**Four-wheel spraying robot**

**Who and why**
- We treat parks, nurseries and orchards. Our people now walk inside the mist with knapsack sprayers.
- We need a remote-controlled, four-wheel spraying robot that blows an aimed mist while the operator stands clear.
- Our own workshop will build and repair it: 60 a year.

**Spraying**
- At least 30 L on board; design for 40 kg of liquid and containers
- One person refills it; no lift above 25 kg
- At least 1.4 L/min of mist at 7 bar, thrown 5 m in still air
- Aim at least 140° to either side of straight behind, and from 5° below level to 40° above

**Driving**
- At least 1.3 m/s; 1.5 h per charge at 700 W average
- 10 % slopes on turf continuously; a dry 25 % loading ramp, held with power off
- Turn within 5 m without tearing turf
- All wheels stay down when one front wheel stands 45 mm above the other
- Ground clearance 80 mm

**Size and mass**
- Passes a 950 mm gate
- Stowed: 1,400 mm long and 950 mm high at most
- Dry mass up to 125 kg

**Environment and safety**
- Outdoors and wet, IP54
- Emergency stops reachable from left, right and rear, at least 600 mm above ground (ISO 13850)

**Must work with**
- Our 54.6 V, 10 A chargers
- Our 2.4 GHz transmitters (S.BUS receivers)

**Service**
- One person changes the battery in the field
- The spraying gear comes off without opening the chassis

**Cost**
- Works cost up to €9,000 each
- Dedicated tooling up to €5,000 in total

---

**Thirty litres through a 950 mm gate**

I start with weight. At a nominal 100 kg dry the machine is comfortable. Adding up estimates piece by piece gives about 112 kg, so I load the structure with that. With 40 kg of liquid and containers it weighs 152 kg, or 1,490 N, about 373 N a wheel on average. For rough ground I take 2.5 times that: 930 N on one wheel.

A single 34 L tank would weigh some 36 kg, which breaks the lifting limit. Two bought 17 L cans weigh about 18 kg each when full. I hang one on each side, on two 30 mm square tubes that cross the body, with their middle 379 mm behind the front axle on a 700 mm wheelbase. The liquid then loads the axles 46 to 54. The battery lies low between the cans. The body between them is a welded box of 2 and 3 mm steel sheet, 284 mm wide, with 4 mm at the front bulkhead. A tube frame with separate covers would need both a structure and a skin. Here one skin does both jobs, and it needs no tooling.

Each can has its own dip tube with a float valve, so an empty can doesn't let the pump draw air while the other still holds liquid.

**Four wheels on a lawn**

Skid steering is the cheap layout, but it drags every tyre sideways. With friction of 0.6, turning on the spot takes 0.6 × 1,490 × 0.35 = 313 N m. Over a 600 mm track that is 521 N a side, or 86 N m at 330 mm wheels. It would tear the turf and need larger drives. I steer the front wheels and drive the rear ones.

On turf I allow 8 % rolling resistance. A 10 % slope then takes 148 + 119 = 267 N, or 22 N m a wheel. Each rear wheel gets a 400 W servo on a 30:1 right-angle gearbox, rated at 30 N m and 60 at peak. With 3 % rolling resistance the dry ramp needs about 407 N, or 34 N m a wheel, for a short time. The motor brakes hold 1.5 × 30 = 45 N m a wheel, 545 N together, against 362 N of slope force.

The wheel must not hang on the gearbox. A half shaft runs in two 6204 bearings with centres 44 mm apart, and the wheel's middle lies 48 mm outside the outer one. That bearing sees 930 × 92/44 = 1.9 kN. A side force of 0.6 × 930 N at the tyre's foot can add 558 × 165/44 = 2.1 kN, which makes 4.0 kN against 6.55 kN static. A keyed sleeve brings in the torque.

In front, wishbones would give each wheel its own travel, at the price of many more joints. The cost target settles it: one milled aluminium beam rocks 5° each way on a central 20 mm pin, between two springs. Over the track that is 600 × sin 5° = 52 mm. The hard case is one wheel against a kerb at peak drive, 2 × 60/0.165 = 727 N. At 300 mm from the pin it twists the beam with 218 N m. The middles of the bushes' seats lie 22.4 mm apart, so each takes 9.7 kN, or 32 MPa on average over 20 × 15 mm and more at the ends. Steel-backed bushes stand 250 MPa.

The steering servo gives 29 N m rated and 60 at peak. If neither front tyre rolled, friction of 0.6 at the 80 mm kingpin offset would ask 18 N m at each kingpin. Through the linkage at full lock that is about 34 N m at the servo. Straight ahead against the kerb, 58 N m at the kingpin becomes 58 × 62/73 = 49 N m. Both are peaks, not continuous loads. At full lock a kerb could ask about 58 × 58/43 = 78 N m through the inner wheel. The servo then gives way, and the knuckle meets its stop at 33°. The knuckle arms aim at the middle of the rear axle. At lock the inner wheel stands at 31° and the outer at 21.5°, about 2° short of ideal, so there is a little scrub.

**Aiming the mist**

A cannon in the middle of the machine would blow over its own tail. I put its pan axis 5 mm behind the rear axle, so the muzzles reach 285 mm past the rear tyres when they point aft and level. One duct with the area of two 92 mm ones would be 130 mm across, so two side by side keep the cannon low. Each barrel has a 250 W fan and a nozzle for 0.8 L/min at 7 bar.

The turret turns on a crossed-roller ring. A worm motor drives it through a 6:1 spur stage: 3 × 6 = 18 N m before losses, and I count on 15. A branch pushing 30 N at the muzzle, 445 mm out, asks 13 N m. The worm holds position without a brake.

Tilt uses a 500 N screw actuator on a lever under the pivot. Its effective arm is shortest at the lowest aim, 62 mm, which gives 31 N m before friction; I count on 28. The cannon should weigh about 5.4 kg. Even with its centre 300 mm ahead of the pivot, it needs 16 N m.

Cables and hose could loop round the pan axis, but 315° of travel would drag them over the brass fittings. I pay for a slip ring with a rotary union. Only the tilt movement is left to slack loops.

**What sixty a year allows**

Moulds and press tools would use up the tooling money at once. Body, hood, pedestal, yoke and cowl are laser cut and folded, with tabs in slots to place the welded plates. The yoke and cowl are aluminium 5052, which folds well and keeps the turret light. Hubs, pins and housings are turned; beam and knuckles are milled. Muzzles, formers and grille have curved or fitted shapes and are printed in PA12 powder.

The existing chargers settle a 48 V supply. A 30 Ah pack holds 1,440 Wh, and the duty uses 700 × 1.5 = 1,050 Wh. A converter makes 24 V for the pump, turret and controls. Two sealed plugs pass the deck, and the board's plugs all differ, so that none goes in the wrong place.

The body is welded and coated first. Rear drives, steering and front axle follow, then electronics and deck, then rails, payload plate, pedestal and hood. The cannon is built on the bench and pinned into the yoke. For repair, six screws free the payload plate with all the spraying gear but the cans, once the two deck plugs and the can tubes are pulled. To change the battery, one lifts out the left can, opens a door with six thumb screws, unplugs the pack and takes out two M6 screws.

**Against the brief**

The model that follows has neither the posts for the stop buttons nor parking brakes on the front wheels. The buttons' height holds up its release, and so do the grip test on the ramp, the proof of the drive software and the costing.

- Liquid: met, 34 L; structure loaded with 400 N. At 2.5 times that, each can puts 500 N on its two tubes 160 mm outside the wall: 80 N m, or about 20 MPa against a yield of 235. Lift: met, about 18 kg.
- Flow: met on ratings, 1.6 L/min at 7 bar. Throw of 5 m: to be tested.
- Aim: met, 160° over the left and 155° over the right, −10 to +45°. It can't point dead ahead, because the signal tower and outlet tee stand there.
- Speed: met, 1.5 m/s. Run time: met on capacity.
- Slopes: met on torque. Grip when parked nose-down on the ramp: to be tested, since only the rear wheels brake. If they slide, the front wheels need parking brakes too.
- Turning: met by geometry, about 4.1 m over the outer tyre. Turf wear: to be tested.
- Uneven ground: met, 52 mm. Clearance: met, 97 mm under the rubber drain valves.
- Gate: met, about 825 mm with the wheels at lock.
- Stowed with the cannon level and turned forward: met, about 1,240 mm long over the harness and 840 mm high.
- Dry mass: about 112 kg by estimate, to be weighed.
- IP54: to be tested.
- Emergency stops: reach met on three sides, height missed. They sit at about 415 mm on the sides and 292 mm behind. A mast behind would stand in the cannon's sweep, and masts at the sides would stand in the mist. Even so, two slim posts at the rear corners, outside the sweep and within the gate's width, must lift the buttons to at least 600 mm. Aimed low, the muzzles sweep 465 mm round the pan axis. With 45 mm more for button and air, a post 400 mm from the middle line stands √(510² − 400²) = 316 mm behind that axis, which is 236 mm behind the body. What carries it there past the tyre, stiff enough for a hand's blow, has to be worked out; how much mist the posts catch has to be tested. There is no bumper either, so the operator must keep the machine in sight. The control board must run the drives only while the stick is held, and brake them when it is let go or the radio link fails. That is a task for its software, which isn't in the model yet and has to be proved before release.
- Chargers and transmitters: met by the 54.6 V socket and the S.BUS receiver.
- Battery change: met, but the left can has to come out first, which is the price of a low pack. Removal of the spraying gear: met.
- Works cost and tooling: not costed. Priced parts, workshop hours and tooling have to be added up against €9,000 each and €5,000 in total before release.

design.py (build123d, millimetres) builds the pieces and their assembly, and ends with product, the parts list, where each made piece names the folder of its shop programs. Its other words: bodies: what moves as one, the first standing still; joins: how the copies of a body hold; joints: a tree, each at 0 in the pose drawn; stops: copies that meet at the end of a range; loops: pins that close a linkage; couples: gears, screws, belts and cables; rolls: how it runs on the floor; springs: their two ends; cables: drawn only; order: each copy with the way it comes from, and how far; show: about six seconds of the product at work; along: threaded on before the wire is fixed; carries: the load of its use; yearly: how many are made in a year; spec: the ratings, loads, sizes and flows of such a product; drives: what moves each axis; tools: tool points with their payload; tolerances: datums, sizes and fits that matter, by piece. Part 1 of 5:

FILE: design.py
"""Four-wheel spraying robot: Ackermann chassis, two cans, twin-barrel mist cannon on a pan and tilt mount."""
import math
from functools import cache

from build123d import *


LEFT, RIGHT = SIDES = (1, -1)  # the steered end, at -y, is the front
CLEAR = {3: 3.4, 4: 4.5, 5: 5.5, 6: 6.6, 8: 9, 10: 10.5}  # clearance holes
THIN, SHEET, THICK, PLATE = 2, 3, 5, 8  # stock thicknesses
EDGE_BREAK = 0.3  # brushed onto the cut edges that hands meet, on pieces too large to tumble
SQUARE_RUN = 2  # a raked edge meets its bend square over this length, so that it leaves no point there
FOAM, LEDGE = 4.5, 6  # closed-cell EPDM, squeezed a third to the thickness of SHEET, and the width of a gasket
WELD_NUT = {4: (9, 3.5, 6), 5: (10, 4, 7), 6: (11, 5, 8)}  # DIN 929: across flats, height, hole in the sheet
TAB, TAB_PLAY = 14, 0.2  # tabs in slots place the plates for welding, and are welded shut and ground flush

STEER, PAN, TILT = 9, 23, 16  # steering arm to the left, cannon from dead aft, barrels above level
STEER_LOCK, PAN_LOCKS, TILT_LOW, TILT_HIGH, ROCK = 30, (-160, 155), -10, 45, 5

# Wheels: 13 x 5.00-6 tyres on 6-inch rims, three M10 studs on a 90 circle
TYRE_D, TRACK, WHEELBASE, FRONT_Y = 330, 600, 700, -325
AXLE_Z, REAR_Y = TYRE_D / 2, FRONT_Y + WHEELBASE
TYRE_SHOULDER, TYRE_WALL, TREADS, GROOVE_W = (153, 50), 7, 16, 3.5
RIM_SEAT_D, RIM_D, RIM_W, RIM_WELL_D, RIM_T, DISC_T = 153, 182, 118, 138, 2.5, 4
WHEEL_PCD, WHEEL_BOLTS, STUD_L, STUD_KNURL = 90, (45, 165, 285), 30, 11
HUB_D, HUB_FLANGE_D, HUB_FLANGE_T, HUB_FACE, HUB_BACK = 60, 112, 12, 293, 259  # the last two from the centre line
BEARING_D, BEARING_OD, BEARING_W, RING_D = 20, 47, 14, 28.6  # 6204
SEAT_D = BEARING_OD - 0.02  # N7 in aluminium, which is warmed to 80 C to take the bearings
JOURNAL_D = BEARING_D + 0.01  # k6 under the inner rings that turn with a half shaft
CLIP_D, CLIP_SLOT, SEAL_D, SEAL_W = 49.5, 1.85, 30, 7  # DIN 472 circlip 47, lip seal 30 x 47 x 7
FRONT_BEARINGS, REAR_BEARINGS, NUT_SEAT, SHAFT_END = (262, 292), (201, 245), 306, 333

# Body
BODY_X, BODY_FRONT, BODY_REAR, BODY_LOW, BODY_TOP = 142, -200, 460, 105, 339
INNER_X, DECK_TOP = BODY_X - SHEET, BODY_TOP + SHEET
WALL_FLANGE, WING_L, WING_ANGLE = 23, 101, 34  # the wings end on the steering box and brace it
BULKHEAD_Y, BULKHEAD_T = BODY_FRONT + SHEET, 4
BULKHEAD_BACK = BULKHEAD_Y + BULKHEAD_T
TUBE, TUBE_WALL, OUTRIGGER_L, OUTRIGGER_Y = 30, 2, 740, (-48, 156)
TRAY_Z = BODY_LOW + TUBE
BULKHEAD_TAB_X, DRAINS, DRAIN_D = 90, [(0, y) for y in (-120, 54, 280)], 7
HATCH_Y, HATCH_Z, HATCH, DOOR_RIM = -112, 262, (100, 136), 16  # a door laps its opening by DOOR_RIM
HATCH_SCREWS = [(a * (HATCH[0] - DOOR_RIM) / 2, b * (HATCH[1] - DOOR_RIM) / 2) for a in SIDES for b in SIDES]
DOOR_Y, DOOR_Z, DOOR = 12, 235, (290, 196)  # the battery's door, behind the left can
DOOR_SCREWS = [(a * (DOOR[0] - DOOR_RIM) / 2, b * (DOOR[1] - DOOR_RIM) / 2) for a in (-1, 0, 1) for b in SIDES]
PANEL_Z, PANEL = 277, (248, 116)  # the rear panel opens on fuses and board
PANEL_SCREWS = [(a * (PANEL[0] - DOOR_RIM) / 2, b * (PANEL[1] - DOOR_RIM) / 2) for a in (-1, 0, 1) for b in SIDES]
BOX_X, BOX_FRONT, BOX_LOW, BOX_FLANGE = 82, -362, 226, 22
LIP_SCREWS, NOSE_SCREWS = [(s * 68, 326) for s in SIDES], [(a * 68, -350) for a in (-1, 0, 1)]
RAIL_X, RAIL_W, RAIL_H, RAIL_FRONT, RAIL_PITCH = 136, 40, 20, -285, 20  # 20 x 40 profile, slot 6
SLOT_W, SLOT_LIP, SLOT_ROOM, SLOT_DEEP = 6.2, 1.8, 11, 6
RAIL_COUNTERBORE = 9  # a screw's head passes the lips and bears on the slot's floor; in both faces, so that one rail fits either side
RAIL_SCREWS = [(s * (RAIL_X - RAIL_PITCH / 2), y) for s in SIDES for y in (-170, 30, 240, 440)]
PAYLOAD_X, PAYLOAD_FRONT, PAYLOAD_Z = 198, -116, DECK_TOP + RAIL_H
PAYLOAD_TOP = PAYLOAD_Z + SHEET
PAYLOAD_SCREWS = [(s * (RAIL_X + RAIL_PITCH / 2), y) for s in SIDES for y in (-70, 265, 450)]  # with these and two plugs undone, the spraying gear lifts off as one for repair
SOCKETS, SOCKET_D, PLUG_TOP = [(s * 55, 390) for s in SIDES], 28, 66  # for cannon and hood
ISOLATOR_AT, CHARGER_AT = (0, 196), (60, 196)  # in the rear bulkhead
REAR_STOP_AT, RESET_AT, AERIAL_AT = (41, 15), (-25, 17), (-75, 17)  # in the rear panel

# Cans and their guards
CAN_X, CAN_W, CAN_FRONT, CAN_L, CAN_H, CAN_R, CAN_WALL = 302, 192, -88, 284, 340, 36, 2
CAN_Y, CAN_Z = CAN_FRONT + CAN_L / 2, TRAY_Z + THIN + SHEET
NECK_Y, NECK_D, NECK_TOP, CAP_D, CAP_H, HANDLE_TOP, HANDLE_W = -98, 60, 394, 66, 24, 404, 36  # 60 x 6 can thread
OUTLET_AT, OUTLET_D, OUTLET_H = (56, -48), 12, 20  # inboard of the handle
LINK_AT, LINK_D, LINK_H = (-101, 245), 10, 18  # union in the inner flank, for the tube that links the cans
LINK_VALVE_D, LINK_VALVE_L = 8.5, 20  # the union's stop valve, inside the can
FLOAT_D, FLOAT_H = 26, 32
TRAY_LIP, TRAY_BOLT_X = 18, 180
HOOP_D, HOOP_WALL, HOOP_R, HOOP_X, HOOP_Y = 20, 2.5, 50, 394, (-102, 212)
HOOP_Z = PAYLOAD_TOP + HOOP_D / 2
FRONT_HOOP = [(HOOP_X, 118), (HOOP_X, 212), (244, HOOP_Z)]  # foot, knee and shoulder
REAR_HOOP = [(HOOP_X, 268), (HOOP_X, HOOP_Z)]
HOOP_SCREW_X = 184
GUARD_BOLTS = [(HOOP_Y[0], 136), (HOOP_Y[0], 172), (HOOP_Y[1], 279), (HOOP_Y[1], 303)]
GUARD = [(-114, 124, 6), (-92, 112, 6), (42, 117, 10), (274, 272, 8), (232, 370, 6), (196, 372, 6), (-114, 222, 6)]
GUARD_WINDOWS = [[(170, 312, 6), (62, 266, 6), (104, 198, 6), (186, 250, 6)], [(26, 250, 6), (-80, 203, 6), (-76, 148, 6), (34, 148, 6), (74, 174, 6)]]

# Hood and pedestal
SLOPE, FOOT_X, FOOT_W, FOOT_SCREW_X = 60, 170, 27, 186
HOOD_TOP, HOOD_FRONT, HOOD_FOOT, HOOD_REAR = 547, -117, -26, 140
PEDESTAL_TOP, PEDESTAL_FOOT, PEDESTAL_REAR = 505, 240, 470
HOOD_SCREWS, PEDESTAL_SCREWS = (-8, 122), (258, 350, 442)
HOOD_SLOTS = [(45, 95, 28), (75, 125, 56), (-10, 125, 82), (-42, 76, 108)]  # from y, to y, distance down the slope
PEDESTAL_SLOTS = [(175, 290, 36), (160, 260, 62), (320, 440, 36), (290, 440, 62)]
VENT_W, PANEL_HOLE, DISPLAY_AT = 6, 22.3, (-36, 30)  # 22 mm panel fittings: y, and distance down the slope
STOP_BUTTON_AT = (396, 100)  # in both slopes of the pedestal
KEYHOLE = (103, 123, 14)  # over the payload screws: from and to down the slope, width
TOWER_Y, TOWER_D, TOWER_BASE, TOWER_LENS, TOWER_H = -86, 58, 60, 28, 240
TOWER_NECK, TOWER_NECK_L = 48, 8  # the lenses screw into the base
TEE_AT, TEE_RISE = (-46, -70), 28
PUMP_Y, PUMP_DROP, STRAINER_Y = -14, 48, -52
GAUGE_PORT, SWITCH_L = -12, 34  # the pressure switch, on the spray valve's inlet side
PUMP_SCREWS = [(s * 30, y) for s in SIDES for y in (55, 115)]

# Gear motors: size 60 right-angle planetary, pilot 50, four M5 on a 70 circle, shaft 14 with a 5 x 5 key
GEAR_SIDE, GEAR_H, PILOT_D, PILOT_H, GEAR_PCD, SHAFT_D, SHAFT_L, SHAFT_KEY_L, MOTOR_SIDE = 62, 106, 50, 3, 70, 14, 26, 20, 60
GEAR_SCREWS = [(GEAR_PCD / 2 * math.cos(math.radians(a)), GEAR_PCD / 2 * math.sin(math.radians(a))) for a in range(45, 360, 90)]
SMALL_KEY, BIG_KEY = (5, 22, 3, 2.3), (6, 25, 3.5, 2.8)  # DIN 6885: width, length, depth in shaft and hub

# Rear axle
HOUSING_D, HOUSING_FLANGE_D, HOUSING_FLANGE_T, HOUSING_SPIGOT_D, HOUSING_END, HOUSING_PCD, HOUSING_HOLE = 58, 120, 12, 85.6, 272, 102, 86
HOUSING_SCREWS = [(x * HOUSING_PCD / GEAR_PCD, y * HOUSING_PCD / GEAR_PCD) for x, y in GEAR_SCREWS]
COUPLING_D, COUPLING_L, COUPLING_X, HALF_SHAFT_X, KEY_X = 32, 48, 144, 167, (180, 289)

# Front axle and steering
KINGPIN_X, PIVOT_Z, PIN_D, BUSH_OD, BUSH_FLANGE = 220, 178, 12, 14, (20, 1)
PIVOT_D, PIVOT_BUSH_OD, PIVOT_BUSH_L, PIVOT_FLANGE = 20, 23, 16.5, (30, 1.5)
BEAM_X, BEAM_W, BEAM_H, HUMP_R, ARM_BOLT_X = 145, 37.4, 40, 17, (88, 110, 132)
DOWELS, DOWEL_D, DOWEL_L = ((80, 11), (138, -11)), 6, 55  # through both arm plates and the beam
BEAM_LOW, BEAM_TOP = AXLE_Z - BEAM_H / 2, AXLE_Z + BEAM_H / 2
PIN_HEAD, PIN_THREAD, PIN_RELIEF = (19, 7), (10, 16), (7.8, 2.5)  # across flats or diameter, and length
AXLE_PIN_HEAD, AXLE_PIN_THREAD, AXLE_PIN_RELIEF = (24, 8), (16, 26), (13, 3)
FORK, PIVOT_FORK = 40, 41  # between the arm plates, and between the pivot cheeks
PIN_GRIP, AXLE_PIN_GRIP = FORK + 2 * PLATE, PIVOT_FORK + 2 * PLATE  # the plain shank bears in both plates
CHEEK_TOP, CHEEK_TAB_X, ROCK_STOP_X = BOX_LOW - PIVOT_Z, (41, 58), (44, 70)
SPRING_X, SPRING_OD, SPRING_WIRE, SPRING_SEAT, POST_D, POST_L, POST_TAP = 55, 22, 3, 5, 14, 37, 16
SPRING_L = BOX_LOW - BEAM_TOP + SPRING_SEAT
KNUCKLE_W, KNUCKLE_NOSE, KNUCKLE_TOP, KNUCKLE_H, KNUCKLE_ARM_T, SPINDLE_DEEP = 34, 36, 19, 37.4, 10, 25
CROSS_PIN_X = 12  # behind the knuckle's nose
BALL_AT, BALL_Z, BALL_W, BALL_SPACER = (-23, 73), 194, 12, 4  # the knuckle arm aims at the middle of the rear axle
KNUCKLE_FLANK = ((BALL_AT[0] - 15, BALL_AT[1] + 8), (-17, KNUCKLE_W / 2))  # the inner edge of that arm
LOCK_ANGLE, LOCK_REACH, LOCK_HEAD = 33, 21, 10  # at this wheel angle the flank meets a screw's head, so far from its root
SERVO_Y, STEER_ARM_T, STEER_HUB_D, STEER_BALL = -312, 15, 32, (14, 62)
STEER_TAIL, PINCH_X, PINCH_SLIT = -21, -13, 2  # the arm's clamp
STEER_ARM_Z = BALL_Z + BALL_W / 2 + BALL_SPACER

# Battery and electrics
BATTERY, BATTERY_Z, BATTERY_EAR_T = (190, 196, 146), 162, 4
BATTERY_SCREWS, BATTERY_PINS = ([(s * y, 18) for s in SIDES] for y in (112, 70))  # from the pack's middle and underside
GROMMET_BORE, GROMMET_HOLE, GUIDE_H = 8, 12, 30
GUIDE_Y, GUIDE_TAB_Z = BATTERY[1] / 2 + 1, 16
BAR_Y, BAR_Z, BAR_W, MOUNT_X, MOUNT_D, MOUNT_H = (158, 438), 228, 24, 98, 15, 15
SHELF_Z, SHELF_W = BAR_Z + PLATE + MOUNT_H, 220
SHELF_TOP = SHELF_Z + THICK
DRIVERS, DRIVER = [(x, 238) for x in (-92, -54, -16)], (32, 112, 72)
CONTACTOR_AT, FUSE_AT, CONVERTER_AT, RECEIVER_AT = (34, 205), (76, 395), (62, 305), (86, 212)
EARS = {"driver": 63, "contactor": 30, "fuse": 33, "converter": 42, "receiver": 26}  # from a unit's middle to its two screws
SHELF_SCREWS = [(x, y + s * EARS[kind]) for kind, (x, y) in [*(("driver", p) for p in DRIVERS), ("contactor", CONTACTOR_AT), ("fuse", FUSE_AT), ("converter", CONVERTER_AT), ("receiver", RECEIVER_AT)] for s in SIDES]
BOARD, BOARD_R, BOARD_AT, STANDOFF_H = (130, 96, 1.6), 3, (-42, 376), 10
PLUGS = {"24 V IN": (-50, 41), "PUMP": (-17.5, 41), "PAN": (15, 41), "TILT": (41.5, 41), "VALVE": (58, 23), "STOP": (58, 8), "TOWER": (58, -8), "CONTACTOR": (58, -19),
         "RECEIVER": (-49, -42), "TILT POT": (-36, -42), "PAN ENCODER": (-23, -42), "HOME": (-7.5, -42), "FANS": (5.5, -42), "CAN": (35, -42), "PRESSURE": (49, -42),
         "PANEL": (47, -10), "ENABLE": (47, 14), "SWD": (19, -42)}  # pin 1 of each; no two are alike
BOARD_HOLES = [(a * (BOARD[0] / 2 - 5), b * (BOARD[1] / 2 - 5)) for a in SIDES for b in SIDES]

# Pan
PAN_Y, SLEW_D, SLEW_OD, SLEW_H, SLEW_PITCH, SLEW_PCD = 380, 55, 120, 15, 85, (65, 105)  # bolted crossed roller ring
MODULE, GEAR_TEETH, PINION_TEETH, BACKLASH, TOOTH_W = 1.5, 102, 17, 0.12, 10
PINION_Y = PAN_Y - MODULE * (GEAR_TEETH + PINION_TEETH) / 2
GEAR_Z = PEDESTAL_TOP + SLEW_H
GEAR_BOSS, GEAR_TABLE, GEAR_RISE, TABLE_PCD = 78, 132, 15, 118  # its boss stands on the ring, and the yoke on its table
PAD_D, PAD_T, PAD_BOSS, PAD_RIM, PAD_FLAT, PAD_PCD = 158, 13, 124, 2, 66, 144  # the ring's turned seat
UNION_D, UNION_L, UNION_FLANGE, UNION_PILOT, UNION_PCD, UNION_INLET = 56, 70, (80, 5), 50, 68, 58  # slip ring and rotary union
ROTOR_D, ROTOR_FLATS, ROTOR_PORT = 42, 38, 15
YOKE_Z = GEAR_Z + GEAR_RISE
PINION_Z, PINION_HUB, PINION_SCREW, WORM_SHAFT, STOP_R, CABLE_BORE = PEDESTAL_TOP + 2, 20, 7, 10, 70, 46
WORM_SCREWS = [(s * 19, PINION_Y + y) for s in SIDES for y in (-38, 6)]  # clear of both gears
MESH_TRAVEL = 1.2  # the pan motor slides this far each way in its slots, to set the backlash
STOPS = [(STOP_R * math.cos(math.radians(a)), STOP_R * math.sin(math.radians(a))) for a in (9, -14)]  # the striker meets them 2 degrees past each lock, short of tower and brass tee
CASE_R, CASE_NOSE, CASE_LUG, CASE_SCREWS = 80, 28, 3, [(s * x, y) for s in SIDES for x, y in ((46, 302), (63, 444))]

# Yoke, in the turret's frame: x along the cannon, z from the yoke's underside
YOKE_HALF, YOKE_REAR, YOKE_FRONT, TILT_AT, ANCHOR_AT, ALU_BEND = 62, -196, 66, (-135, 97), (120, 32), 4
YOKE_T, YOKE_BEND, YOKE_SLOT = THICK, 7, ((-128, 44), (-166, 52))
YOKE_GROMMET, YOKE_CLIP = (2, 30), (-110, 58)  # for tube and harness
YOKE_CHEEK = [(YOKE_FRONT, 15, 2), (172, 15, 4), (172, 24, 6), (120, 50, 10), (-30, 64, 20), (-118, 118, 16), (-160, 114, 16), (YOKE_REAR, 44, 10)]
YOKE_WINDOWS = [[(150, 21, 2), (138, 33, 2), (138, 21, 2)], [(102, 21, 3), (102, 43, 3), (66, 21, 3)], [(88, 44, 3), (30, 50, 3), (50, 23, 3)], [(19, 50, 3), (17, 24, 3), (39, 24, 3)],
                [(-13, 48, 3), (-42, 24, 3), (-13, 24, 3)]]
RAM_CLOSED, RAM_STROKE, RAM_EYE = 224, 70, 22  # its end switches open at 47 and -12 degrees
CLIP_PLAY = 0.35  # at each circlip, for the bends' scatter and the paint

# Cannon, in its own frame: origin on the tilt axis, x toward the muzzles
CRADLE_T, CRADLE_BEND, CRADLE_HALF, CRADLE_TOP, LEVER_AT = 4, 5, 56, 30, (-26, -67)
CRADLE_CHEEK = [(214, 16, 3), (90, -56, 12), (10, -50, 20), (-18, -84, 12), (-42, -76, 12), (-40, 0, 20)]
BARREL_Y, BARREL_Z, BARREL_D, BARREL_WALL, DUCT_D, FAN_L, EAR_R = 52, 96, 90, 2, 92, 62, 56
FORMERS, FORMER_T, BARREL_X, HOSE_X, MUZZLE_X, MUZZLE_D, MUZZLE_L = (21, 202), 12, 27, 250, 480, 79, 100
COWL_TIP, COWL_RAKE, COWL_HALF, COWL_LEAN, SKIRT_LEAN = (562, 150), 4.5, 81, 20, 22
COWL_TOP_REAR, CREASE_FRONT, CREASE_REAR, TAIL_TIP = -143, 397, -129, (-180, 128)
SKIRT_FRONT, SKIRT_REAR, SKIRT_LOW = 192, -27, 18
COWL_SLOTS = [(112, 352, 109), (112, 212, 127), (112, 140, 143), (-50, 300, 11)]  # from x, to x, height; the last runs that far below the top
SKIRT_SLOTS = [(-70, 185, 78), (-50, 140, 62), (-24, 12, 46), (46, 84, 46)]
NOZZLE_SEAT, NOZZLE_HOLDER, HOSE_HOLE = 65, 8, 9
MUZZLE_SCREWS, MUZZLE_SCREW_Z = (135, 225), -8  # from below; with these out, muzzle and nozzle draw forward on their tube
TAIL_ENTRY = (-172, 160)  # the sleeve in the tail to which the harness is tied
TAPPING_L, PILOT_HOLE, PILOT_DEEP = 16, 3.4, 15.5  # 4.2 tapping screws

UP, DOWN, FORE, AFT = (0, 0, 1), (0, 0, -1), (0, -1, 0), (0, 1, 0)
ON_BASE = (Align.CENTER, Align.CENTER, Align.MIN)


def sin(angle):
    return math.sin(math.radians(angle))


def cos(angle):
    return math.cos(math.radians(angle))


def polar(r, angle):
    return r * cos(angle), r * sin(angle)


def at(point, way=UP):
    """The place of a piece that stands at point with its z along way."""
    return Plane(origin=point, z_dir=way).location


def outline(points):
    """A face through (x, y) corners; a third number rounds the corner."""
    face = Face(Wire.make_polygon([p[:2] for p in points]))
    for x, y, r in (p for p in points if len(p) > 2):
        face = face.fillet_2d(r, [face.vertices().sort_by_distance((x, y, 0))[0]])
    return face if face.normal_at().Z > 0 else -face


def holes(points, d):
    with Locations(*points):
        Circle(d / 2, mode=Mode.SUBTRACT)


def slot(start, end, width):
    SlotCenterPoint(((start[0] + end[0]) / 2, (start[1] + end[1]) / 2), end, width, mode=Mode.SUBTRACT)


def tab_slots(points, width, high):
    with Locations(*points):
        Rectangle(width + TAB_PLAY, high + TAB_PLAY, mode=Mode.SUBTRACT)


def rod(d, start, end, mode=Mode.ADD):
    way = Vector(end) - Vector(start)
    add(Solid.make_cylinder(d / 2, way.length, Plane(origin=start, z_dir=way)), mode=mode)


def folded(face, start, end, angle, t, r=None):
    """The axis of a bend along the edge start-end, whose metal lies to the right, and the planes before and after it. Positive angles fold up."""
    along = (Vector(end) - Vector(start)).normalized()
    foot = face.from_local_coords(Vector(start) - along * along.dot(Vector(start)))
    before = Plane(foot, face.x_dir * along.X + face.y_dir * along.Y, face.z_dir)
    r = r or t
    axis = Axis(foot + face.z_dir * (t + r if angle > 0 else -r), before.x_dir)
    after = Plane(axis.position + (foot - axis.position).rotate(Axis((0, 0, 0), before.x_dir), angle), before.x_dir, face.z_dir.rotate(Axis((0, 0, 0), before.x_dir), angle))
    return axis, before, after


def bend(face, start, end, angle, t, r=None):
    """Adds that bend to the piece, and gives the plane of the next face: x along the edge, y away from it."""
    axis, _, after = folded(face, start, end, angle, t, r)
    section = Face(Wire.make_polygon([face.from_local_coords((*p, z)) for p, z in ((start, 0), (end, 0), (end, t), (start, t))]))
    revolve(section, axis if angle > 0 else axis.reverse(), abs(angle))
    return after


def break_edges(piece, t, size, where=lambda middle: True):
    """Chamfers the outline, windows and slots of a sheet piece on both faces; round holes stay as cut. Size 0 leaves the piece as it comes off the brake."""
    through = {edge for edge in piece.edges().filter_by(GeomType.LINE) if math.isclose(edge.length, t, abs_tol=1e-4)}
    if size:
        cut = [edge for face in piece.faces() if through & set(face.edges()) for edge in face.edges() if edge not in through and not edge.is_closed]
        chamfer([edge for edge in cut if where(edge.center())], size)


def chamfered(profile):
    """A turned profile of (diameter, z) corners as (radius, z); a third number chamfers the corner."""
    points, out = [Vector(p[0] / 2, p[1]) for p in profile], []
    for k, p in enumerate(points):
        near = (points[k - 1], points[(k + 1) % len(points)])
        out += [p + (q - p).normalized() * profile[k][2] for q in near] if len(profile[k]) > 2 else [p]
    return [(round(p.X, 4), round(p.Y, 4)) for p in out]


def turned(profile):
    """The half section of a round piece about z."""
    return Plane.XZ * outline(chamfered(profile))


def hexagon(across, low, high, plane=Plane.XY):
    with BuildSketch(plane.offset(low)) as flats:
        RegularPolygon(across / 2, 6, major_radius=False)
    extrude(flats.sketch, high - low)


def keyway(d, key, low, high):
    """A broached keyway on +x in a bore of d."""
    with Locations((0, 0, low)):
        Box(d / 2 + key[3], key[0], high - low, align=(Align.MIN, Align.CENTER, Align.MIN), mode=Mode.SUBTRACT)


def gear_outline(teeth):
    """Involute spur teeth of 20 degrees, with one tooth on +x."""
    pitch = MODULE * teeth / 2
    base, tip, root = pitch * cos(20), pitch + MODULE, pitch - 1.25 * MODULE
    involute = lambda r: math.degrees(math.tan(math.acos(base / r)) - math.acos(base / r))
    half = lambda r: 90 / teeth - math.degrees(BACKLASH / 2 / pitch) + involute(pitch) - involute(max(r, base))
    low, edges = max(base, root), []
    for k in range(teeth):
        point = lambda r, side, k=k: Vector(*polar(r, 360 * k / teeth + side * half(r)))
        for side in SIDES:
            edges.append(Edge.make_three_point_arc(*(point(r, side) for r in (low, (low + tip) / 2, tip))))
            if low > root:
                edges.append(Edge.make_line(point(root, side), point(low, side)))
        edges.append(Edge.make_three_point_arc(point(tip, -1), point(tip, 0), point(tip, 1)))
        edges.append(Edge.make_three_point_arc(point(root, 1), Vector(*polar(root, 360 * (k + 0.5) / teeth)), point(root, -1, k + 1)))
    return Face(Wire(edges))


# Standard parts; threads are drawn plain at their major diameter, and bushes, seals and springs as fitted

@cache
def make_cap_screw(d, length):
    head = {3: 5.5, 4: 7, 5: 8.5, 6: 10, 8: 13}[d]
    with BuildPart() as screw:
        revolve(turned([(0, -length), (d, -length, d / 10), (d, 0), (head, 0), (head, d, d / 10), (0, d)]))
        with BuildSketch(Plane.XY.offset(d)):
            RegularPolygon(0.4 * d, 6, major_radius=False)
        extrude(amount=-0.55 * d, mode=Mode.SUBTRACT)
    return screw.part


@cache
def make_button_screw(d, length):
    head, high = {4: 7.6, 5: 9.5, 6: 10.5}[d], 0.55 * d
    with BuildPart() as screw:
        with BuildSketch(Plane.XZ):
            with BuildLine():
                Polyline((0.4 * d, high), (0, high), (0, -length), (0.4 * d, -length), (d / 2, d / 10 - length), (d / 2, 0), (head / 2, 0), (head / 2, 0.15 * high))
                RadiusArc((head / 2, 0.15 * high), (0.4 * d, high), -d)
            make_face()
        revolve()
        with BuildSketch(Plane.XY.offset(high)):
            RegularPolygon(0.3 * d, 6, major_radius=False)
        extrude(amount=-0.6 * high, mode=Mode.SUBTRACT)
    return screw.part


@cache
def make_tapping_screw():
    with BuildPart() as screw:
        revolve(turned([(0, -TAPPING_L), (0.8, -TAPPING_L), (4.2, 3.4 - TAPPING_L), (4.2, 0), (8, 0), (8, 2), (5.4, 3.4), (0, 3.4)]))
        with Locations((0, 0, 3.4)):
            Box(4, 0.9, 3, mode=Mode.SUBTRACT)
            Box(0.9, 4, 3, mode=Mode.SUBTRACT)
    return screw.part


@cache
def make_wheel_stud():
    knurl = CLEAR[10] + 0.08
    with BuildPart() as stud:  # its knurl as a plain band
        revolve(turned([(0, -STUD_L), (10, -STUD_L, 0.8), (10, -STUD_KNURL - 1), (knurl, -STUD_KNURL), (knurl, 0), (18, 0), (18, 4, 1), (0, 4)]))
    return stud.part


@cache
def make_thumb_screw():
    with BuildPart() as screw:  # DIN 464 M4 x 10; its knurl as a plain band
        revolve(turned([(0, -10), (4, -10, 0.4), (4, 0), (8, 0), (8, 6), (16, 6, 0.4), (16, 9.5, 0.4), (0, 9.5)]))
    return screw.part


@cache
def make_dowel():
    with BuildPart() as dowel:
        revolve(turned([(0, 0), (DOWEL_D, 0, 0.6), (DOWEL_D, DOWEL_L, 0.6), (0, DOWEL_L)]))
    return dowel.part


@cache
def make_lock_nut(d):
    across, high, over = {6: (10, 5.2, 7), 8: (13, 6.8, 9.2), 10: (16, 8.4, 11.4), 16: (24, 14.8, 19.6)}[d]
    with BuildPart() as nut:
        hexagon(across, 0, high)
        revolve(turned([(0, high), (0.94 * across, high), (0.8 * across, over), (0, over)]))
        Hole(d / 2)
    return nut.part


@cache
def make_thin_nut(d, across, high):
    with BuildPart() as nut:
        hexagon(across, 0, high)
        Hole(d / 2)
    return nut.part


@cache
def make_weld_nut(d):
    across, high, hole = WELD_NUT[d]
    with BuildPart() as nut:  # on the sheet at z = 0, centred by its collar
        hexagon(across, 0, high)
        rod(hole - 0.1, (0, 0, 0), (0, 0, -0.7))
        Hole(d / 2)
    return nut.part


@cache
def make_sleeve(bore, outside, length):
    with BuildPart() as sleeve:
        Cylinder(outside / 2, length, align=ON_BASE)
        Hole(bore / 2)
    return sleeve.part


@cache
def make_stud(d, length):
    with BuildPart() as stud:
        revolve(turned([(0, -length), (d, -length, 0.6), (d, 0), (0, 0)]))
    return stud.part


@cache
def make_bearing_inner():
    with BuildPart() as ring:
        revolve(turned([(BEARING_D, 0, 0.5), (RING_D, 0), (RING_D, BEARING_W), (BEARING_D, BEARING_W, 0.5)]))
    return ring.part


@cache
def make_bearing_outer():
    with BuildPart() as ring:  # balls and seals are drawn in one with it
        revolve(turned([(RING_D + 0.1, 0.5), (40, 0.5), (40, 0), (BEARING_OD, 0, 0.5), (BEARING_OD, BEARING_W, 0.5), (40, BEARING_W), (40, BEARING_W - 0.5), (RING_D + 0.1, BEARING_W - 0.5)]))
    return ring.part


@cache
def make_lip_seal():
    with BuildPart() as seal:
        revolve(turned([(SEAL_D, 1.5), (34, 0), (36, 0), (36, 5), (43, 5), (43, 0), (BEARING_OD, 0, 0.5), (BEARING_OD, SEAL_W), (SEAL_D, SEAL_W), (SEAL_D, 6), (33, 5)]))
    return seal.part


@cache
def make_bush(length, d=PIN_D, outside=BUSH_OD, flange=BUSH_FLANGE):
    across, t = flange
    with BuildPart() as bush:  # the flange's underside is z = 0
        revolve(turned([(d + 0.04, t - length), (outside, t - length, 0.4), (outside, 0), (across, 0), (across, t), (d + 0.04, t)]))
    return bush.part


@cache
def make_key(key):
    with BuildPart() as part:
        with BuildSketch():
            SlotOverall(key[1], key[0])
        extrude(amount=key[0])
    return part.part


@cache
def make_slot_nut():
    with BuildPart() as nut:
        with BuildSketch(Plane.XZ):
            add(outline([(-5, 0), (-5, -1.2), (-2.8, -3.6), (2.8, -3.6), (5, -1.2), (5, 0), (2.9, 0), (2.9, 1), (-2.9, 1), (-2.9, 0)]))
        extrude(amount=6, both=True)
        Hole(2.5)
    return nut.part


@cache
def make_tube_plug():
    with BuildPart() as plug:  # its barbed ribs as a plain skirt
        Box(TUBE, TUBE, 4, align=ON_BASE)
        with BuildSketch():
            RectangleRounded(TUBE - 2 * TUBE_WALL + 0.08, TUBE - 2 * TUBE_WALL + 0.08, 2)
            Rectangle(TUBE - 8, TUBE - 8, mode=Mode.SUBTRACT)
        extrude(amount=-12)
    return plug.part


@cache
def make_hoop_plug():
    bore = HOOP_D - 2 * HOOP_WALL + 0.08
    with BuildPart() as plug:  # its barbed ribs as a plain skirt
        revolve(turned([(0, 0), (bore - 4, 0), (bore - 4, -7), (bore, -7, 0.6), (bore, 0), (HOOP_D, 0), (HOOP_D, 3, 1), (0, 3)]))
    return plug.part


@cache
def make_grommet(groove, bore=GROMMET_BORE, hole=GROMMET_HOLE):
    half = [(bore, groove / 2 + hole / 5), (hole + 4, groove / 2 + hole / 5, 0.8), (hole + 4, groove / 2), (hole, groove / 2)]
    with BuildPart() as grommet:
        revolve(turned([*half, *((d, -z, *c) for d, z, *c in half[::-1])]))
    return grommet.part


@cache
def make_drain_valve():
    with BuildPart() as valve:  # snaps into the floor; its duckbill lets water out and none in
        revolve(turned([(0, -8), (3, -8), (7, -THIN - 1.5), (12, -THIN - 1.5), (12, -THIN), (DRAIN_D, -THIN), (DRAIN_D, 0), (9, 0), (8, 0.8), (4, 0.8), (4, -4), (0, -7)]))
    return valve.part


CLIP_REACH, CLIP_T = 12, 1.5  # from a P-clip's screw to its cable, and its tab


@cache
def make_harness_clip():
    r = GROMMET_BORE / 2 + CLIP_T
    with BuildPart() as clip:  # the cable runs along x
        with BuildSketch(Plane.YZ):
            add(outline([(-6, 0), (CLIP_REACH, 0), (CLIP_REACH, CLIP_T), (-6, CLIP_T)]))
            with Locations((CLIP_REACH, r)):
                Circle(r)
            holes([(CLIP_REACH, r)], GROMMET_BORE)
        extrude(amount=6, both=True)
        Hole(CLEAR[5] / 2)
    return clip.part


@cache
def make_stop_cap():
    with BuildPart() as cap:
        revolve(turned([(7.9, 0), (14, 0), (14, SLEW_H, 1), (0, SLEW_H), (0, SLEW_H - 1), (7.9, SLEW_H - 1)]))
    return cap.part


@cache
def make_rubber_mount():
    with BuildPart() as mount:  # M4 stud below, M4 hole above
        revolve(turned([(0, -8), (4, -8), (4, 0), (MOUNT_D, 0), (MOUNT_D, MOUNT_H), (4, MOUNT_H), (4, MOUNT_H - 6), (0, MOUNT_H - 6)]))
    return mount.part


# Wheels

def tyre_section(inset, bead):
    r, z = TYRE_SHOULDER
    lean = 2 * math.degrees(math.atan2(AXLE_Z - r, z))
    r, z, top, side = r - inset * cos(lean), z - inset * sin(lean), AXLE_Z - inset, RIM_W / 2 - inset
    with BuildSketch(Plane.XZ) as section:
        with BuildLine():
            ThreePointArc((r, -z), (top, 0), (r, z))
            for s in SIDES:
                TangentArc((r, s * z), (RIM_D / 2, s * side), tangent=(-sin(lean), s * cos(lean)))
            Polyline((RIM_D / 2, side), (bead, side), (bead, -side), (RIM_D / 2, -side))
        make_face()
    return section.sketch


@cache
def make_tyre():
    wave = [(-6, -66), (1, -54, 10), (-16, -21, 22), (17, 21, 22), (-7, 54, 10), (0, 66)]
    ribs = [[(-3, -66), (4, -54, 12), (-3, -36)], [(4, 36), (-4, 54, 12), (3, 66)]]
    floor = [(130, 67), (146, 57), (153, 43), (162, 14)]
    with BuildPart() as grooves:
        for angle, lines in ((7, [wave]), (18, ribs)):
            with BuildPart(mode=Mode.PRIVATE) as groove:
                with BuildSketch(Plane.YZ):
                    for line in lines:
                        add(outline([(y + s * GROOVE_W / 2, *rest) for s in SIDES for y, *rest in line[::s]]))
                extrude(amount=AXLE_Z + 5)
                extrude(Plane.XZ * outline([(-1, -67), (-1, 67), *floor, *((r, -z) for r, z in floor[::-1])]), 20, both=True, mode=Mode.SUBTRACT)
            add(groove.part, rotation=(0, 0, angle))
    with BuildPart() as tyre:
        revolve(tyre_section(0, RIM_SEAT_D / 2))
        with PolarLocations(0, TREADS):
            add(grooves.part, mode=Mode.SUBTRACT)
        revolve(tyre_section(TYRE_WALL, RIM_SEAT_D / 2 - 1), mode=Mode.SUBTRACT)
    return tyre.part


@cache
def make_rim():
    disc, half = HUB_FACE - TRACK / 2, RIM_W / 2
    bed = [(RIM_D, half), (RIM_SEAT_D, half), (RIM_SEAT_D, 40), (RIM_WELL_D + 6, 34), (RIM_WELL_D + 6, 22), (RIM_WELL_D, 16)]
    back = [(RIM_D, half + RIM_T, 1), (RIM_SEAT_D - 2 * RIM_T, half + RIM_T, 2.5), *((d - 2 * RIM_T, z + 1) for d, z in bed[2:])]
    with BuildPart() as rim:
        revolve(turned([*bed, *((d, -z) for d, z in bed[::-1]), *((p[0], -p[1], *p[2:]) for p in back), *back[::-1]]))
        revolve(turned([(HUB_D + 0.2, disc), (RIM_WELL_D - RIM_T, disc), (RIM_WELL_D - RIM_T, disc + 14), (RIM_WELL_D - 22, disc + DISC_T), (HUB_D + 0.2, disc + DISC_T)]))
        with Locations(*[polar(WHEEL_PCD / 2, a) for a in WHEEL_BOLTS]):
            Hole(CLEAR[10] / 2)
        rod(7, (*polar(RIM_WELL_D / 2, 330), 16), (*polar(52, 330), 40))  # valve
    return rim.part


HUB_OUTSIDE = [(HUB_D, HUB_FACE - HUB_FLANGE_T - HUB_BACK), (HUB_FLANGE_D, HUB_FACE - HUB_FLANGE_T - HUB_BACK, 2), (HUB_FLANGE_D, HUB_FACE - HUB_BACK, 1), (HUB_D, HUB_FACE - HUB_BACK)]
HUB_CLIP = FRONT_BEARINGS[1] + BEARING_W - HUB_BACK
FRONT_HUB = [(42, 0, 0.5), (HUB_D, 0, 2), *HUB_OUTSIDE, (HUB_D, HUB_CLIP + 6, 1), (SEAT_D, HUB_CLIP + 6, 0.8), (SEAT_D, HUB_CLIP + CLIP_SLOT), (CLIP_D, HUB_CLIP + CLIP_SLOT),
             (CLIP_D, HUB_CLIP), (SEAT_D, HUB_CLIP), (SEAT_D, FRONT_BEARINGS[0] - HUB_BACK), (42, FRONT_BEARINGS[0] - HUB_BACK)]
REAR_HUB = [(BEARING_D, 0, 0.5), (27, 0), (SEAL_D, 3), (SEAL_D, 15), (HUB_D, 15, 1), *HUB_OUTSIDE, (HUB_D, NUT_SEAT - HUB_BACK, 1), (BEARING_D, NUT_SEAT - HUB_BACK, 0.5)]


@cache
def make_front_hub():
    with BuildPart() as hub:
        revolve(turned(FRONT_HUB))
        with Locations(*[polar(WHEEL_PCD / 2, a) for a in WHEEL_BOLTS]):
            Hole(CLEAR[10] / 2)
    return hub.part


@cache
def make_rear_hub():
    with BuildPart() as hub:
        revolve(turned(REAR_HUB))
        keyway(BEARING_D, BIG_KEY, 0, NUT_SEAT - HUB_BACK)
        with Locations(*[polar(WHEEL_PCD / 2, a) for a in WHEEL_BOLTS]):
            Hole(CLEAR[10] / 2)
    return hub.part


# Rear drive

@cache
def make_gear_motor(sections):
    """Right-angle planetary gearbox with its motor along +x; sections are the lengths of motor, brake and encoder."""
    axis = -GEAR_H + GEAR_SIDE / 2
    with BuildPart() as case:
        Box(GEAR_SIDE, GEAR_SIDE, 12, align=(Align.CENTER, Align.CENTER, Align.MAX))
        with Locations((0, 0, axis)):
            Box(GEAR_SIDE, GEAR_SIDE, GEAR_SIDE)
        chamfer(case.edges().filter_by(Axis.Z), 2.5)
        rod(GEAR_SIDE - 2, (0, 0, -12), (0, 0, axis))
        Cylinder(PILOT_D / 2, PILOT_H, align=ON_BASE)
        start = GEAR_SIDE / 2
        for length, side, corner in zip(sections, (MOTOR_SIDE, MOTOR_SIDE - 3, MOTOR_SIDE - 8), (6, 12, 20)):
            with BuildSketch(Plane.YZ.offset(start)):
                with Locations((0, axis)):
                    RectangleRounded(side, side, corner)
            extrude(amount=length)
            start += length
        rod(16, (start, 0, axis), (start + 8, 0, axis))  # plug for power, brake and encoder
        rod(SHAFT_D + 0.1, (0, 0, PILOT_H), (0, 0, -20), Mode.SUBTRACT)
        with Locations(*GEAR_SCREWS):
            Hole(2.5, 11)
    return case.part


@cache
def make_gear_motor_shaft():
    with BuildPart() as shaft:
        revolve(turned([(0, -20), (SHAFT_D, -20), (SHAFT_D, SHAFT_L, 0.5), (0, SHAFT_L)]))
        with BuildSketch(Plane.YZ):
            with Locations((0, SHAFT_L - 1 - SHAFT_KEY_L / 2)):
                SlotOverall(SHAFT_KEY_L, SMALL_KEY[0], rotation=90)
        extrude(amount=SHAFT_D / 2 + SMALL_KEY[0] - SMALL_KEY[2])  # its key
    return shaft.part


HOUSING_CLIP, HOUSING_SEAT, HOUSING_L = (x - INNER_X for x in (REAR_BEARINGS[1] + BEARING_W, REAR_BEARINGS[0], HOUSING_END))
HOUSING = [(42, 4), (PILOT_D, 4), (PILOT_D, 0, 0.5), (HOUSING_SPIGOT_D, 0, 0.5), (HOUSING_SPIGOT_D, SHEET), (HOUSING_FLANGE_D, SHEET, 0.5), (HOUSING_FLANGE_D, SHEET + HOUSING_FLANGE_T, 1),
           (HOUSING_D, SHEET + HOUSING_FLANGE_T, 0.8), (HOUSING_D, HOUSING_L, 1), (SEAT_D, HOUSING_L, 0.8), (SEAT_D, HOUSING_CLIP + CLIP_SLOT), (CLIP_D, HOUSING_CLIP + CLIP_SLOT),
           (CLIP_D, HOUSING_CLIP), (SEAT_D, HOUSING_CLIP), (SEAT_D, HOUSING_SEAT), (42, HOUSING_SEAT)]


@cache
def make_bearing_housing():
    with BuildPart() as housing:
        revolve(turned(HOUSING))
        with Locations(*GEAR_SCREWS):
            Hole(CLEAR[5] / 2)
        with Locations(*HOUSING_SCREWS):
            Hole(CLEAR[8] / 2)
    return housing.part


HALF_SHAFT = [(d, x - HALF_SHAFT_X, *c) for d, x, *c in [
    (0, HALF_SHAFT_X), (SHAFT_D, HALF_SHAFT_X, 0.8), (SHAFT_D, COUPLING_X + COUPLING_L + 0.5), (JOURNAL_D, COUPLING_X + COUPLING_L + 0.5, 0.8), (JOURNAL_D, REAR_BEARINGS[0] + BEARING_W),
    (26, REAR_BEARINGS[0] + BEARING_W, 0.5), (26, REAR_BEARINGS[1], 0.5), (JOURNAL_D, REAR_BEARINGS[1]), (JOURNAL_D, HUB_BACK - 0.5), (BEARING_D, HUB_BACK),
    (BEARING_D, NUT_SEAT - 3, 0.8), (16, NUT_SEAT - 3), (16, SHAFT_END, 1.5), (0, SHAFT_END)]]
KEYWAYS = [(SMALL_KEY, SHAFT_D, KEY_X[0]), (BIG_KEY, BEARING_D, KEY_X[1])]


@cache
def make_half_shaft():
    with BuildPart() as shaft:
        revolve(turned(HALF_SHAFT))
        for key, d, x in KEYWAYS:
            with BuildSketch(Plane.YZ.offset(d / 2 - key[2])):
                with Locations((0, x - HALF_SHAFT_X)):
                    SlotOverall(key[1], key[0], rotation=90)
            extrude(amount=key[0], mode=Mode.SUBTRACT)
    return shaft.part


COUPLING = [(SHAFT_D + 0.02, 0, 0.5), (COUPLING_D, 0, 1), (COUPLING_D, COUPLING_L, 1), (SHAFT_D + 0.02, COUPLING_L, 0.5)]


@cache
def make_coupling():
    with BuildPart() as sleeve:
        revolve(turned(COUPLING))
        keyway(SHAFT_D, SMALL_KEY, 0, COUPLING_L)
    return sleeve.part


# Catalogue units, as their data sheets give them

EXTERNAL_CIRCLIP_T = 1  # ring thickness
EXTERNAL_CIRCLIP_LUG = 3.3  # height of the lugs, across the ring
EXTERNAL_CIRCLIP_B = 1.8  # ring's width opposite the gap
EXTERNAL_CIRCLIP_HOLE = 1.7  # plier holes
EXTERNAL_CIRCLIP_WIDE = 3.4  # width of a lug, along the ring
EXTERNAL_CIRCLIP_GROOVE = 11.5  # groove diameter
EXTERNAL_CIRCLIP_GAP = 3.3  # gap between the lugs, fitted


def make_external_circlip_ring():
    inner = EXTERNAL_CIRCLIP_GROOVE / 2  # it sits on the groove's floor
    across = EXTERNAL_CIRCLIP_GAP / 2 + EXTERNAL_CIRCLIP_WIDE / 2  # from the middle to a plier hole
    with BuildPart() as ring:
        with BuildSketch() as flat:
            with Locations((0, 0.2 * EXTERNAL_CIRCLIP_B)):
                Circle(inner + 0.8 * EXTERNAL_CIRCLIP_B)  # off centre: the ring thins towards its lugs
            with Locations((-across, -0.6 * inner), (across, -0.6 * inner)):
                Rectangle(EXTERNAL_CIRCLIP_WIDE, inner + EXTERNAL_CIRCLIP_LUG, align=(Align.CENTER, Align.MAX))
            Circle(inner + EXTERNAL_CIRCLIP_LUG, mode=Mode.INTERSECT)
            Circle(inner, mode=Mode.SUBTRACT)
            Rectangle(EXTERNAL_CIRCLIP_GAP, inner + 2 * EXTERNAL_CIRCLIP_LUG, align=(Align.CENTER, Align.MAX), mode=Mode.SUBTRACT)
            fillet(flat.vertices(), 0.15 * EXTERNAL_CIRCLIP_B)
            down = math.sqrt((inner + EXTERNAL_CIRCLIP_LUG - EXTERNAL_CIRCLIP_HOLE) ** 2 - across**2)
            with Locations((-across, -down), (across, -down)):
                Circle(EXTERNAL_CIRCLIP_HOLE / 2, mode=Mode.SUBTRACT)  # for the pliers
        extrude(amount=EXTERNAL_CIRCLIP_T)
    return ring.part


INTERNAL_CIRCLIP_T = 1.75  # ring thickness
INTERNAL_CIRCLIP_LUG = 6.4  # height of the lugs, across the ring
INTERNAL_CIRCLIP_B = 4.4  # ring's width opposite the gap
INTERNAL_CIRCLIP_HOLE = 2.5  # plier holes
INTERNAL_CIRCLIP_GROOVE = 49.5  # groove diameter
INTERNAL_CIRCLIP_GAP = 7.3  # gap between the lugs, fitted


def make_internal_circlip_ring():
    outer = INTERNAL_CIRCLIP_GROOVE / 2  # it presses on the groove's floor
    reach, across = outer - INTERNAL_CIRCLIP_LUG + INTERNAL_CIRCLIP_HOLE, INTERNAL_CIRCLIP_GAP / 2 + INTERNAL_CIRCLIP_HOLE  # a plier hole from the middle of the ring, and of the gap
    turn = math.asin(across / reach)
    with BuildPart() as ring:
        with BuildSketch() as flat:
            Circle(outer + INTERNAL_CIRCLIP_B)
            with Locations((0, -0.2 * INTERNAL_CIRCLIP_B)):
                Circle(outer - 0.8 * INTERNAL_CIRCLIP_B, mode=Mode.SUBTRACT)  # off centre: the ring thins towards its lugs
            with Locations(Location((0, 0, 0), (0, 0, math.degrees(turn)))):
                with Locations((-INTERNAL_CIRCLIP_GAP / 4, -outer)):
                    Rectangle(2 * INTERNAL_CIRCLIP_HOLE + INTERNAL_CIRCLIP_GAP / 2, 2 * INTERNAL_CIRCLIP_LUG)
            mirror(about=Plane.YZ)
            Circle(outer, mode=Mode.INTERSECT)
            Rectangle(INTERNAL_CIRCLIP_GAP, 2 * outer, align=(Align.CENTER, Align.MAX), mode=Mode.SUBTRACT)
            fillet(flat.vertices(), 0.2 * INTERNAL_CIRCLIP_B)
            with Locations(*[(side * across, -reach * math.cos(turn)) for side in (-1, 1)]):
                Circle(INTERNAL_CIRCLIP_HOLE / 2, mode=Mode.SUBTRACT)  # for the pliers
        extrude(amount=INTERNAL_CIRCLIP_T)
    return ring.part


ROD_END_FEMALE_D = 8  # bore in the ball (H7)
ROD_END_FEMALE_TH = 8  # thread
ROD_END_FEMALE_B = 12  # ball width
ROD_END_FEMALE_C = 9  # eye width
ROD_END_FEMALE_HEAD = 22  # eye diameter
ROD_END_FEMALE_BALL = 15.88  # ball diameter
ROD_END_FEMALE_H = 36  # ball's centre to the end of the shank
ROD_END_FEMALE_TL = 16  # thread length
ROD_END_FEMALE_NECK = 12.5  # shank diameter
ROD_END_FEMALE_AF = 14  # hexagon across flats
ROD_END_FEMALE_HEX = 5  # hexagon length


def make_rod_end_female_body():
    with BuildPart() as body:
        with Locations(Location((0, 0, 0), (90, 0, 0))):
            Cylinder(ROD_END_FEMALE_HEAD / 2, ROD_END_FEMALE_C)
        fillet(body.edges().filter_by(GeomType.CIRCLE), ROD_END_FEMALE_C * 0.15)
        with Locations((0, 0, -ROD_END_FEMALE_H)):
            Cylinder(ROD_END_FEMALE_NECK / 2, ROD_END_FEMALE_H - ROD_END_FEMALE_BALL / 4 - ROD_END_FEMALE_HEAD / 4, align=(Align.CENTER, Align.CENTER, Align.MIN))
        with BuildSketch(Plane.XY.offset(-ROD_END_FEMALE_H)):
            RegularPolygon(ROD_END_FEMALE_AF / 2, 6, major_radius=False)
        extrude(amount=ROD_END_FEMALE_HEX)
        with Locations((0, 0, -ROD_END_FEMALE_H)):
            Cylinder(ROD_END_FEMALE_TH / 2, ROD_END_FEMALE_TL, align=(Align.CENTER, Align.CENTER, Align.MIN), mode=Mode.SUBTRACT)  # tapped
        with Locations(Location((0, ROD_END_FEMALE_C / 2, 0), (90, 0, 0)), Location((0, -ROD_END_FEMALE_C / 2, 0), (90, 0, 0))):
            Cylinder(ROD_END_FEMALE_BALL * 0.35 + ROD_END_FEMALE_HEAD * 0.15, ROD_END_FEMALE_C * 0.1, mode=Mode.SUBTRACT)  # the race lies a little below the eye's faces
        Sphere(ROD_END_FEMALE_BALL / 2 + 0.03, mode=Mode.SUBTRACT)
    return body.part


def make_rod_end_female_ball():
    with BuildPart() as ball:
        Sphere(ROD_END_FEMALE_BALL / 2)
        Box(ROD_END_FEMALE_BALL, ROD_END_FEMALE_B, ROD_END_FEMALE_BALL, mode=Mode.INTERSECT)
        with Locations(Location((0, 0, 0), (90, 0, 0))):
            Cylinder(ROD_END_FEMALE_D / 2, ROD_END_FEMALE_B, mode=Mode.SUBTRACT)
    return ball.part


HEXAGON_STANDOFF_M = 3  # thread, major diameter
HEXAGON_STANDOFF_L = 10  # length
HEXAGON_STANDOFF_AF = 5.5  # width across flats
HEXAGON_STANDOFF_DEPTH = 5.0  # thread depth from each end; half of L where it runs right through

def make_hexagon_standoff_standoff():
    up = (Align.CENTER, Align.CENTER, Align.MIN)
    with BuildPart() as standoff:
        Cylinder(0.59 * HEXAGON_STANDOFF_AF, HEXAGON_STANDOFF_L, align=up)
        chamfer(standoff.edges().filter_by(GeomType.CIRCLE), 0.08 * HEXAGON_STANDOFF_AF)  # turned ends, which cut the hexagon's corners
        with BuildSketch():
            RegularPolygon(HEXAGON_STANDOFF_AF / 2, 6, major_radius=False, rotation=30)
        extrude(amount=HEXAGON_STANDOFF_L, mode=Mode.INTERSECT)
        with Locations((0, 0, 0), (0, 0, HEXAGON_STANDOFF_L - HEXAGON_STANDOFF_DEPTH)):
            Cylinder(HEXAGON_STANDOFF_M / 2, HEXAGON_STANDOFF_DEPTH, align=up, mode=Mode.SUBTRACT)  # threads, at their major diameter
    return standoff.part


SPRING_PIN_D = 6  # nominal diameter: that of the drilled hole
SPRING_PIN_L = 30  # length
SPRING_PIN_WALL = 1.2  # wall thickness
SPRING_PIN_CHAMFER = 1.3  # length of the tapered ends
SPRING_PIN_SLOT = 0.72  # slot width, fitted


def make_spring_pin_pin():
    with BuildPart() as pin:
        with Locations((0, 0, -SPRING_PIN_L / 2)):
            Cylinder(SPRING_PIN_D / 2, SPRING_PIN_L)
            chamfer(pin.edges().filter_by(GeomType.CIRCLE), SPRING_PIN_CHAMFER, 0.5 * SPRING_PIN_WALL)
            Cylinder(SPRING_PIN_D / 2 - SPRING_PIN_WALL, SPRING_PIN_L, mode=Mode.SUBTRACT)
        with Locations((0, -SPRING_PIN_D / 2, -SPRING_PIN_L / 2)):
            Box(SPRING_PIN_SLOT, SPRING_PIN_D, SPRING_PIN_L, mode=Mode.SUBTRACT)
    return pin.part


EMERGENCY_STOP_D = 22  # threaded body in the hole
EMERGENCY_STOP_COLLAR = 29.5  # collar diameter
EMERGENCY_STOP_COLLAR_H = 11  # collar height
EMERGENCY_STOP_HEAD = 40  # mushroom head diameter
EMERGENCY_STOP_HEAD_H = 19  # head height
EMERGENCY_STOP_RISE = 39  # head's top above the panel, without a key
EMERGENCY_STOP_TRAVEL = 5  # travel to the latch
EMERGENCY_STOP_KEY_D = 0  # lock barrel in the head, 0 for twist release
EMERGENCY_STOP_PANEL = 2  # panel thickness that it is drawn for
EMERGENCY_STOP_MAX_PANEL = 5  # thickest panel
EMERGENCY_STOP_NUT = 29  # fixing ring diameter
EMERGENCY_STOP_NUT_H = 6  # fixing ring height
EMERGENCY_STOP_DEEP = 42  # depth behind the panel's front
EMERGENCY_STOP_POT = 20  # the potted case of the contacts, from which the lead comes


def make_emergency_stop_body():
    with BuildPart() as body:
        Cylinder(EMERGENCY_STOP_COLLAR / 2, EMERGENCY_STOP_COLLAR_H, align=(Align.CENTER, Align.CENTER, Align.MIN))
        fillet(body.edges().group_by(Axis.Z)[-1], 1.2)
        Cylinder(EMERGENCY_STOP_D / 2, EMERGENCY_STOP_MAX_PANEL + EMERGENCY_STOP_NUT_H + 2, rotation=(180, 0, 0), align=(Align.CENTER, Align.CENTER, Align.MIN))
        Cylinder(EMERGENCY_STOP_POT / 2, EMERGENCY_STOP_DEEP, align=(Align.CENTER, Align.CENTER, Align.MAX))
        with Locations((0, 0, EMERGENCY_STOP_COLLAR_H)):
            Cylinder(0.41 * EMERGENCY_STOP_D + 0.15, 2 * EMERGENCY_STOP_TRAVEL + 2, mode=Mode.SUBTRACT)  # the head's stem slides here
    return body.part


def make_emergency_stop_head():
    with BuildPart() as head:
        with Locations((0, 0, EMERGENCY_STOP_RISE - EMERGENCY_STOP_HEAD_H / 2)):
            Cylinder(EMERGENCY_STOP_HEAD / 2, EMERGENCY_STOP_HEAD_H)
        fillet(head.edges().group_by(Axis.Z)[-1], 0.5 * EMERGENCY_STOP_HEAD_H)
        fillet(head.edges().group_by(Axis.Z)[0], 1.5)
        with Locations((0, 0, EMERGENCY_STOP_COLLAR_H - 0.8)):
            Cylinder(0.41 * EMERGENCY_STOP_D, EMERGENCY_STOP_RISE - EMERGENCY_STOP_COLLAR_H - 2, align=(Align.CENTER, Align.CENTER, Align.MIN))
        if EMERGENCY_STOP_KEY_D:
            with Locations((0, 0, EMERGENCY_STOP_RISE - 1)):
                Cylinder(EMERGENCY_STOP_KEY_D / 2, 5, align=(Align.CENTER, Align.CENTER, Align.MIN))
            with Locations((0, 0, EMERGENCY_STOP_RISE + 4)):
                Box(2, 0.55 * EMERGENCY_STOP_KEY_D, 6, mode=Mode.SUBTRACT)  # keyway
        else:
            with BuildSketch(Plane.XY.offset(EMERGENCY_STOP_RISE)):  # arrows that show the way to turn
                for a in (0, 120, 240):
                    SlotArc(CenterArc((0, 0), 0.19 * EMERGENCY_STOP_HEAD, a, 60), 0.035 * EMERGENCY_STOP_HEAD)
                    with Locations(Location((0.19 * EMERGENCY_STOP_HEAD * math.cos(math.radians(a)), 0.19 * EMERGENCY_STOP_HEAD * math.sin(math.radians(a)), 0), (0, 0, a + 30))):
                        RegularPolygon(0.07 * EMERGENCY_STOP_HEAD, 3)
            extrude(amount=-0.7, mode=Mode.SUBTRACT)
    return head.part


def make_emergency_stop_nut():
    with BuildPart() as nut:
        with Locations((0, 0, -EMERGENCY_STOP_PANEL - EMERGENCY_STOP_NUT_H / 2)):
            Cylinder(EMERGENCY_STOP_NUT / 2, EMERGENCY_STOP_NUT_H)
            with PolarLocations(EMERGENCY_STOP_NUT / 2, 12):
                Cylinder(0.05 * EMERGENCY_STOP_NUT, EMERGENCY_STOP_NUT_H, mode=Mode.SUBTRACT)
            Cylinder(EMERGENCY_STOP_D / 2, EMERGENCY_STOP_NUT_H, mode=Mode.SUBTRACT)
    return nut.part


# Body

WALL = Plane.YZ.offset(-BODY_X)


def opening(size, inset=0, mode=Mode.SUBTRACT):
    """The opening behind a door of that size, or a contour inside it."""
    RectangleRounded(*(side - 2 * (DOOR_RIM + inset) for side in size), 10 - inset, mode=mode)


def door_frame(size, screws):
    """Welded behind an opening: it takes the door's screws, and its ledge carries the gasket, so that the door closes on metal."""
    with BuildPart() as frame:
        with BuildSketch():
            RectangleRounded(*size, 5)
            opening(size, LEDGE + 0.5)
            holes(screws, 4)
        extrude(amount=THICK)
    return frame.part


def door_gasket(size):
    with BuildPart() as gasket:
        with BuildSketch():
            opening(size, 0.5, Mode.ADD)
            opening(size, LEDGE + 0.5)
        extrude(amount=FOAM)
    return gasket.part


def side_wall(edge, door_at, door, screws, tray_tabs=()):
    """A wall as it stands on the right, with the opening for its door."""
    top = BODY_TOP - 2 * SHEET
    with BuildPart() as wall:
        with BuildSketch(WALL):
            add(outline([(BODY_FRONT, BODY_LOW), (BODY_REAR, BODY_LOW), (BODY_REAR, top), (BODY_FRONT, top)]))
            with Locations(*[(y, BODY_LOW) for y in OUTRIGGER_Y]):
                Rectangle(TUBE + 0.4, 2 * TUBE, mode=Mode.SUBTRACT)
            with Locations(door_at):
                opening(door)
                holes(screws, CLEAR[4])
            holes([(REAR_Y, AXLE_Z)], HOUSING_HOLE)
            holes([(REAR_Y + y, AXLE_Z + z) for y, z in HOUSING_SCREWS], CLEAR[8])
            tab_slots([(y, BAR_Z + PLATE / 2) for y in BAR_Y], TAB, PLATE)
            if tray_tabs:
                tab_slots(tray_tabs, SHEET, TAB)
        extrude(amount=SHEET)
        first, last = BULKHEAD_BACK + 0.5, BODY_REAR - SHEET - 0.5
        with BuildSketch(bend(WALL, (first, top), (last, top), 90, SHEET)):
            add(outline([(first, 0), (last, 0), (last, WALL_FLANGE, 3), (first, WALL_FLANGE, 3)]))
            holes([(y, BODY_X + x - 2 * SHEET) for x, y in RAIL_SCREWS if x < 0], WELD_NUT[5][2])
        extrude(amount=SHEET)
        with BuildSketch(bend(WALL, (BODY_FRONT, BOX_LOW), (BODY_FRONT, top), WING_ANGLE, SHEET)):
            add(outline([(BOX_LOW, 0), (top, 0), (top, WING_L, 3), (BOX_LOW, WING_L, 3)]))
        extrude(amount=SHEET)
        break_edges(wall, SHEET, edge, lambda middle: middle.Y > BODY_FRONT - 0.1 and middle.Z < top - 1)  # the top lies under the deck, and the wing is welded
    return wall.part


@cache
def make_side_wall_right(edge=EDGE_BREAK):
    return side_wall(edge, (HATCH_Y, HATCH_Z), HATCH, HATCH_SCREWS, [(DOOR_Y + s * (GUIDE_Y + SHEET / 2), BATTERY_Z + GUIDE_TAB_Z) for s in SIDES])


@cache
def make_side_wall_left(edge=EDGE_BREAK):
    return mirror(side_wall(edge, (DOOR_Y, DOOR_Z), DOOR, DOOR_SCREWS), Plane.YZ)
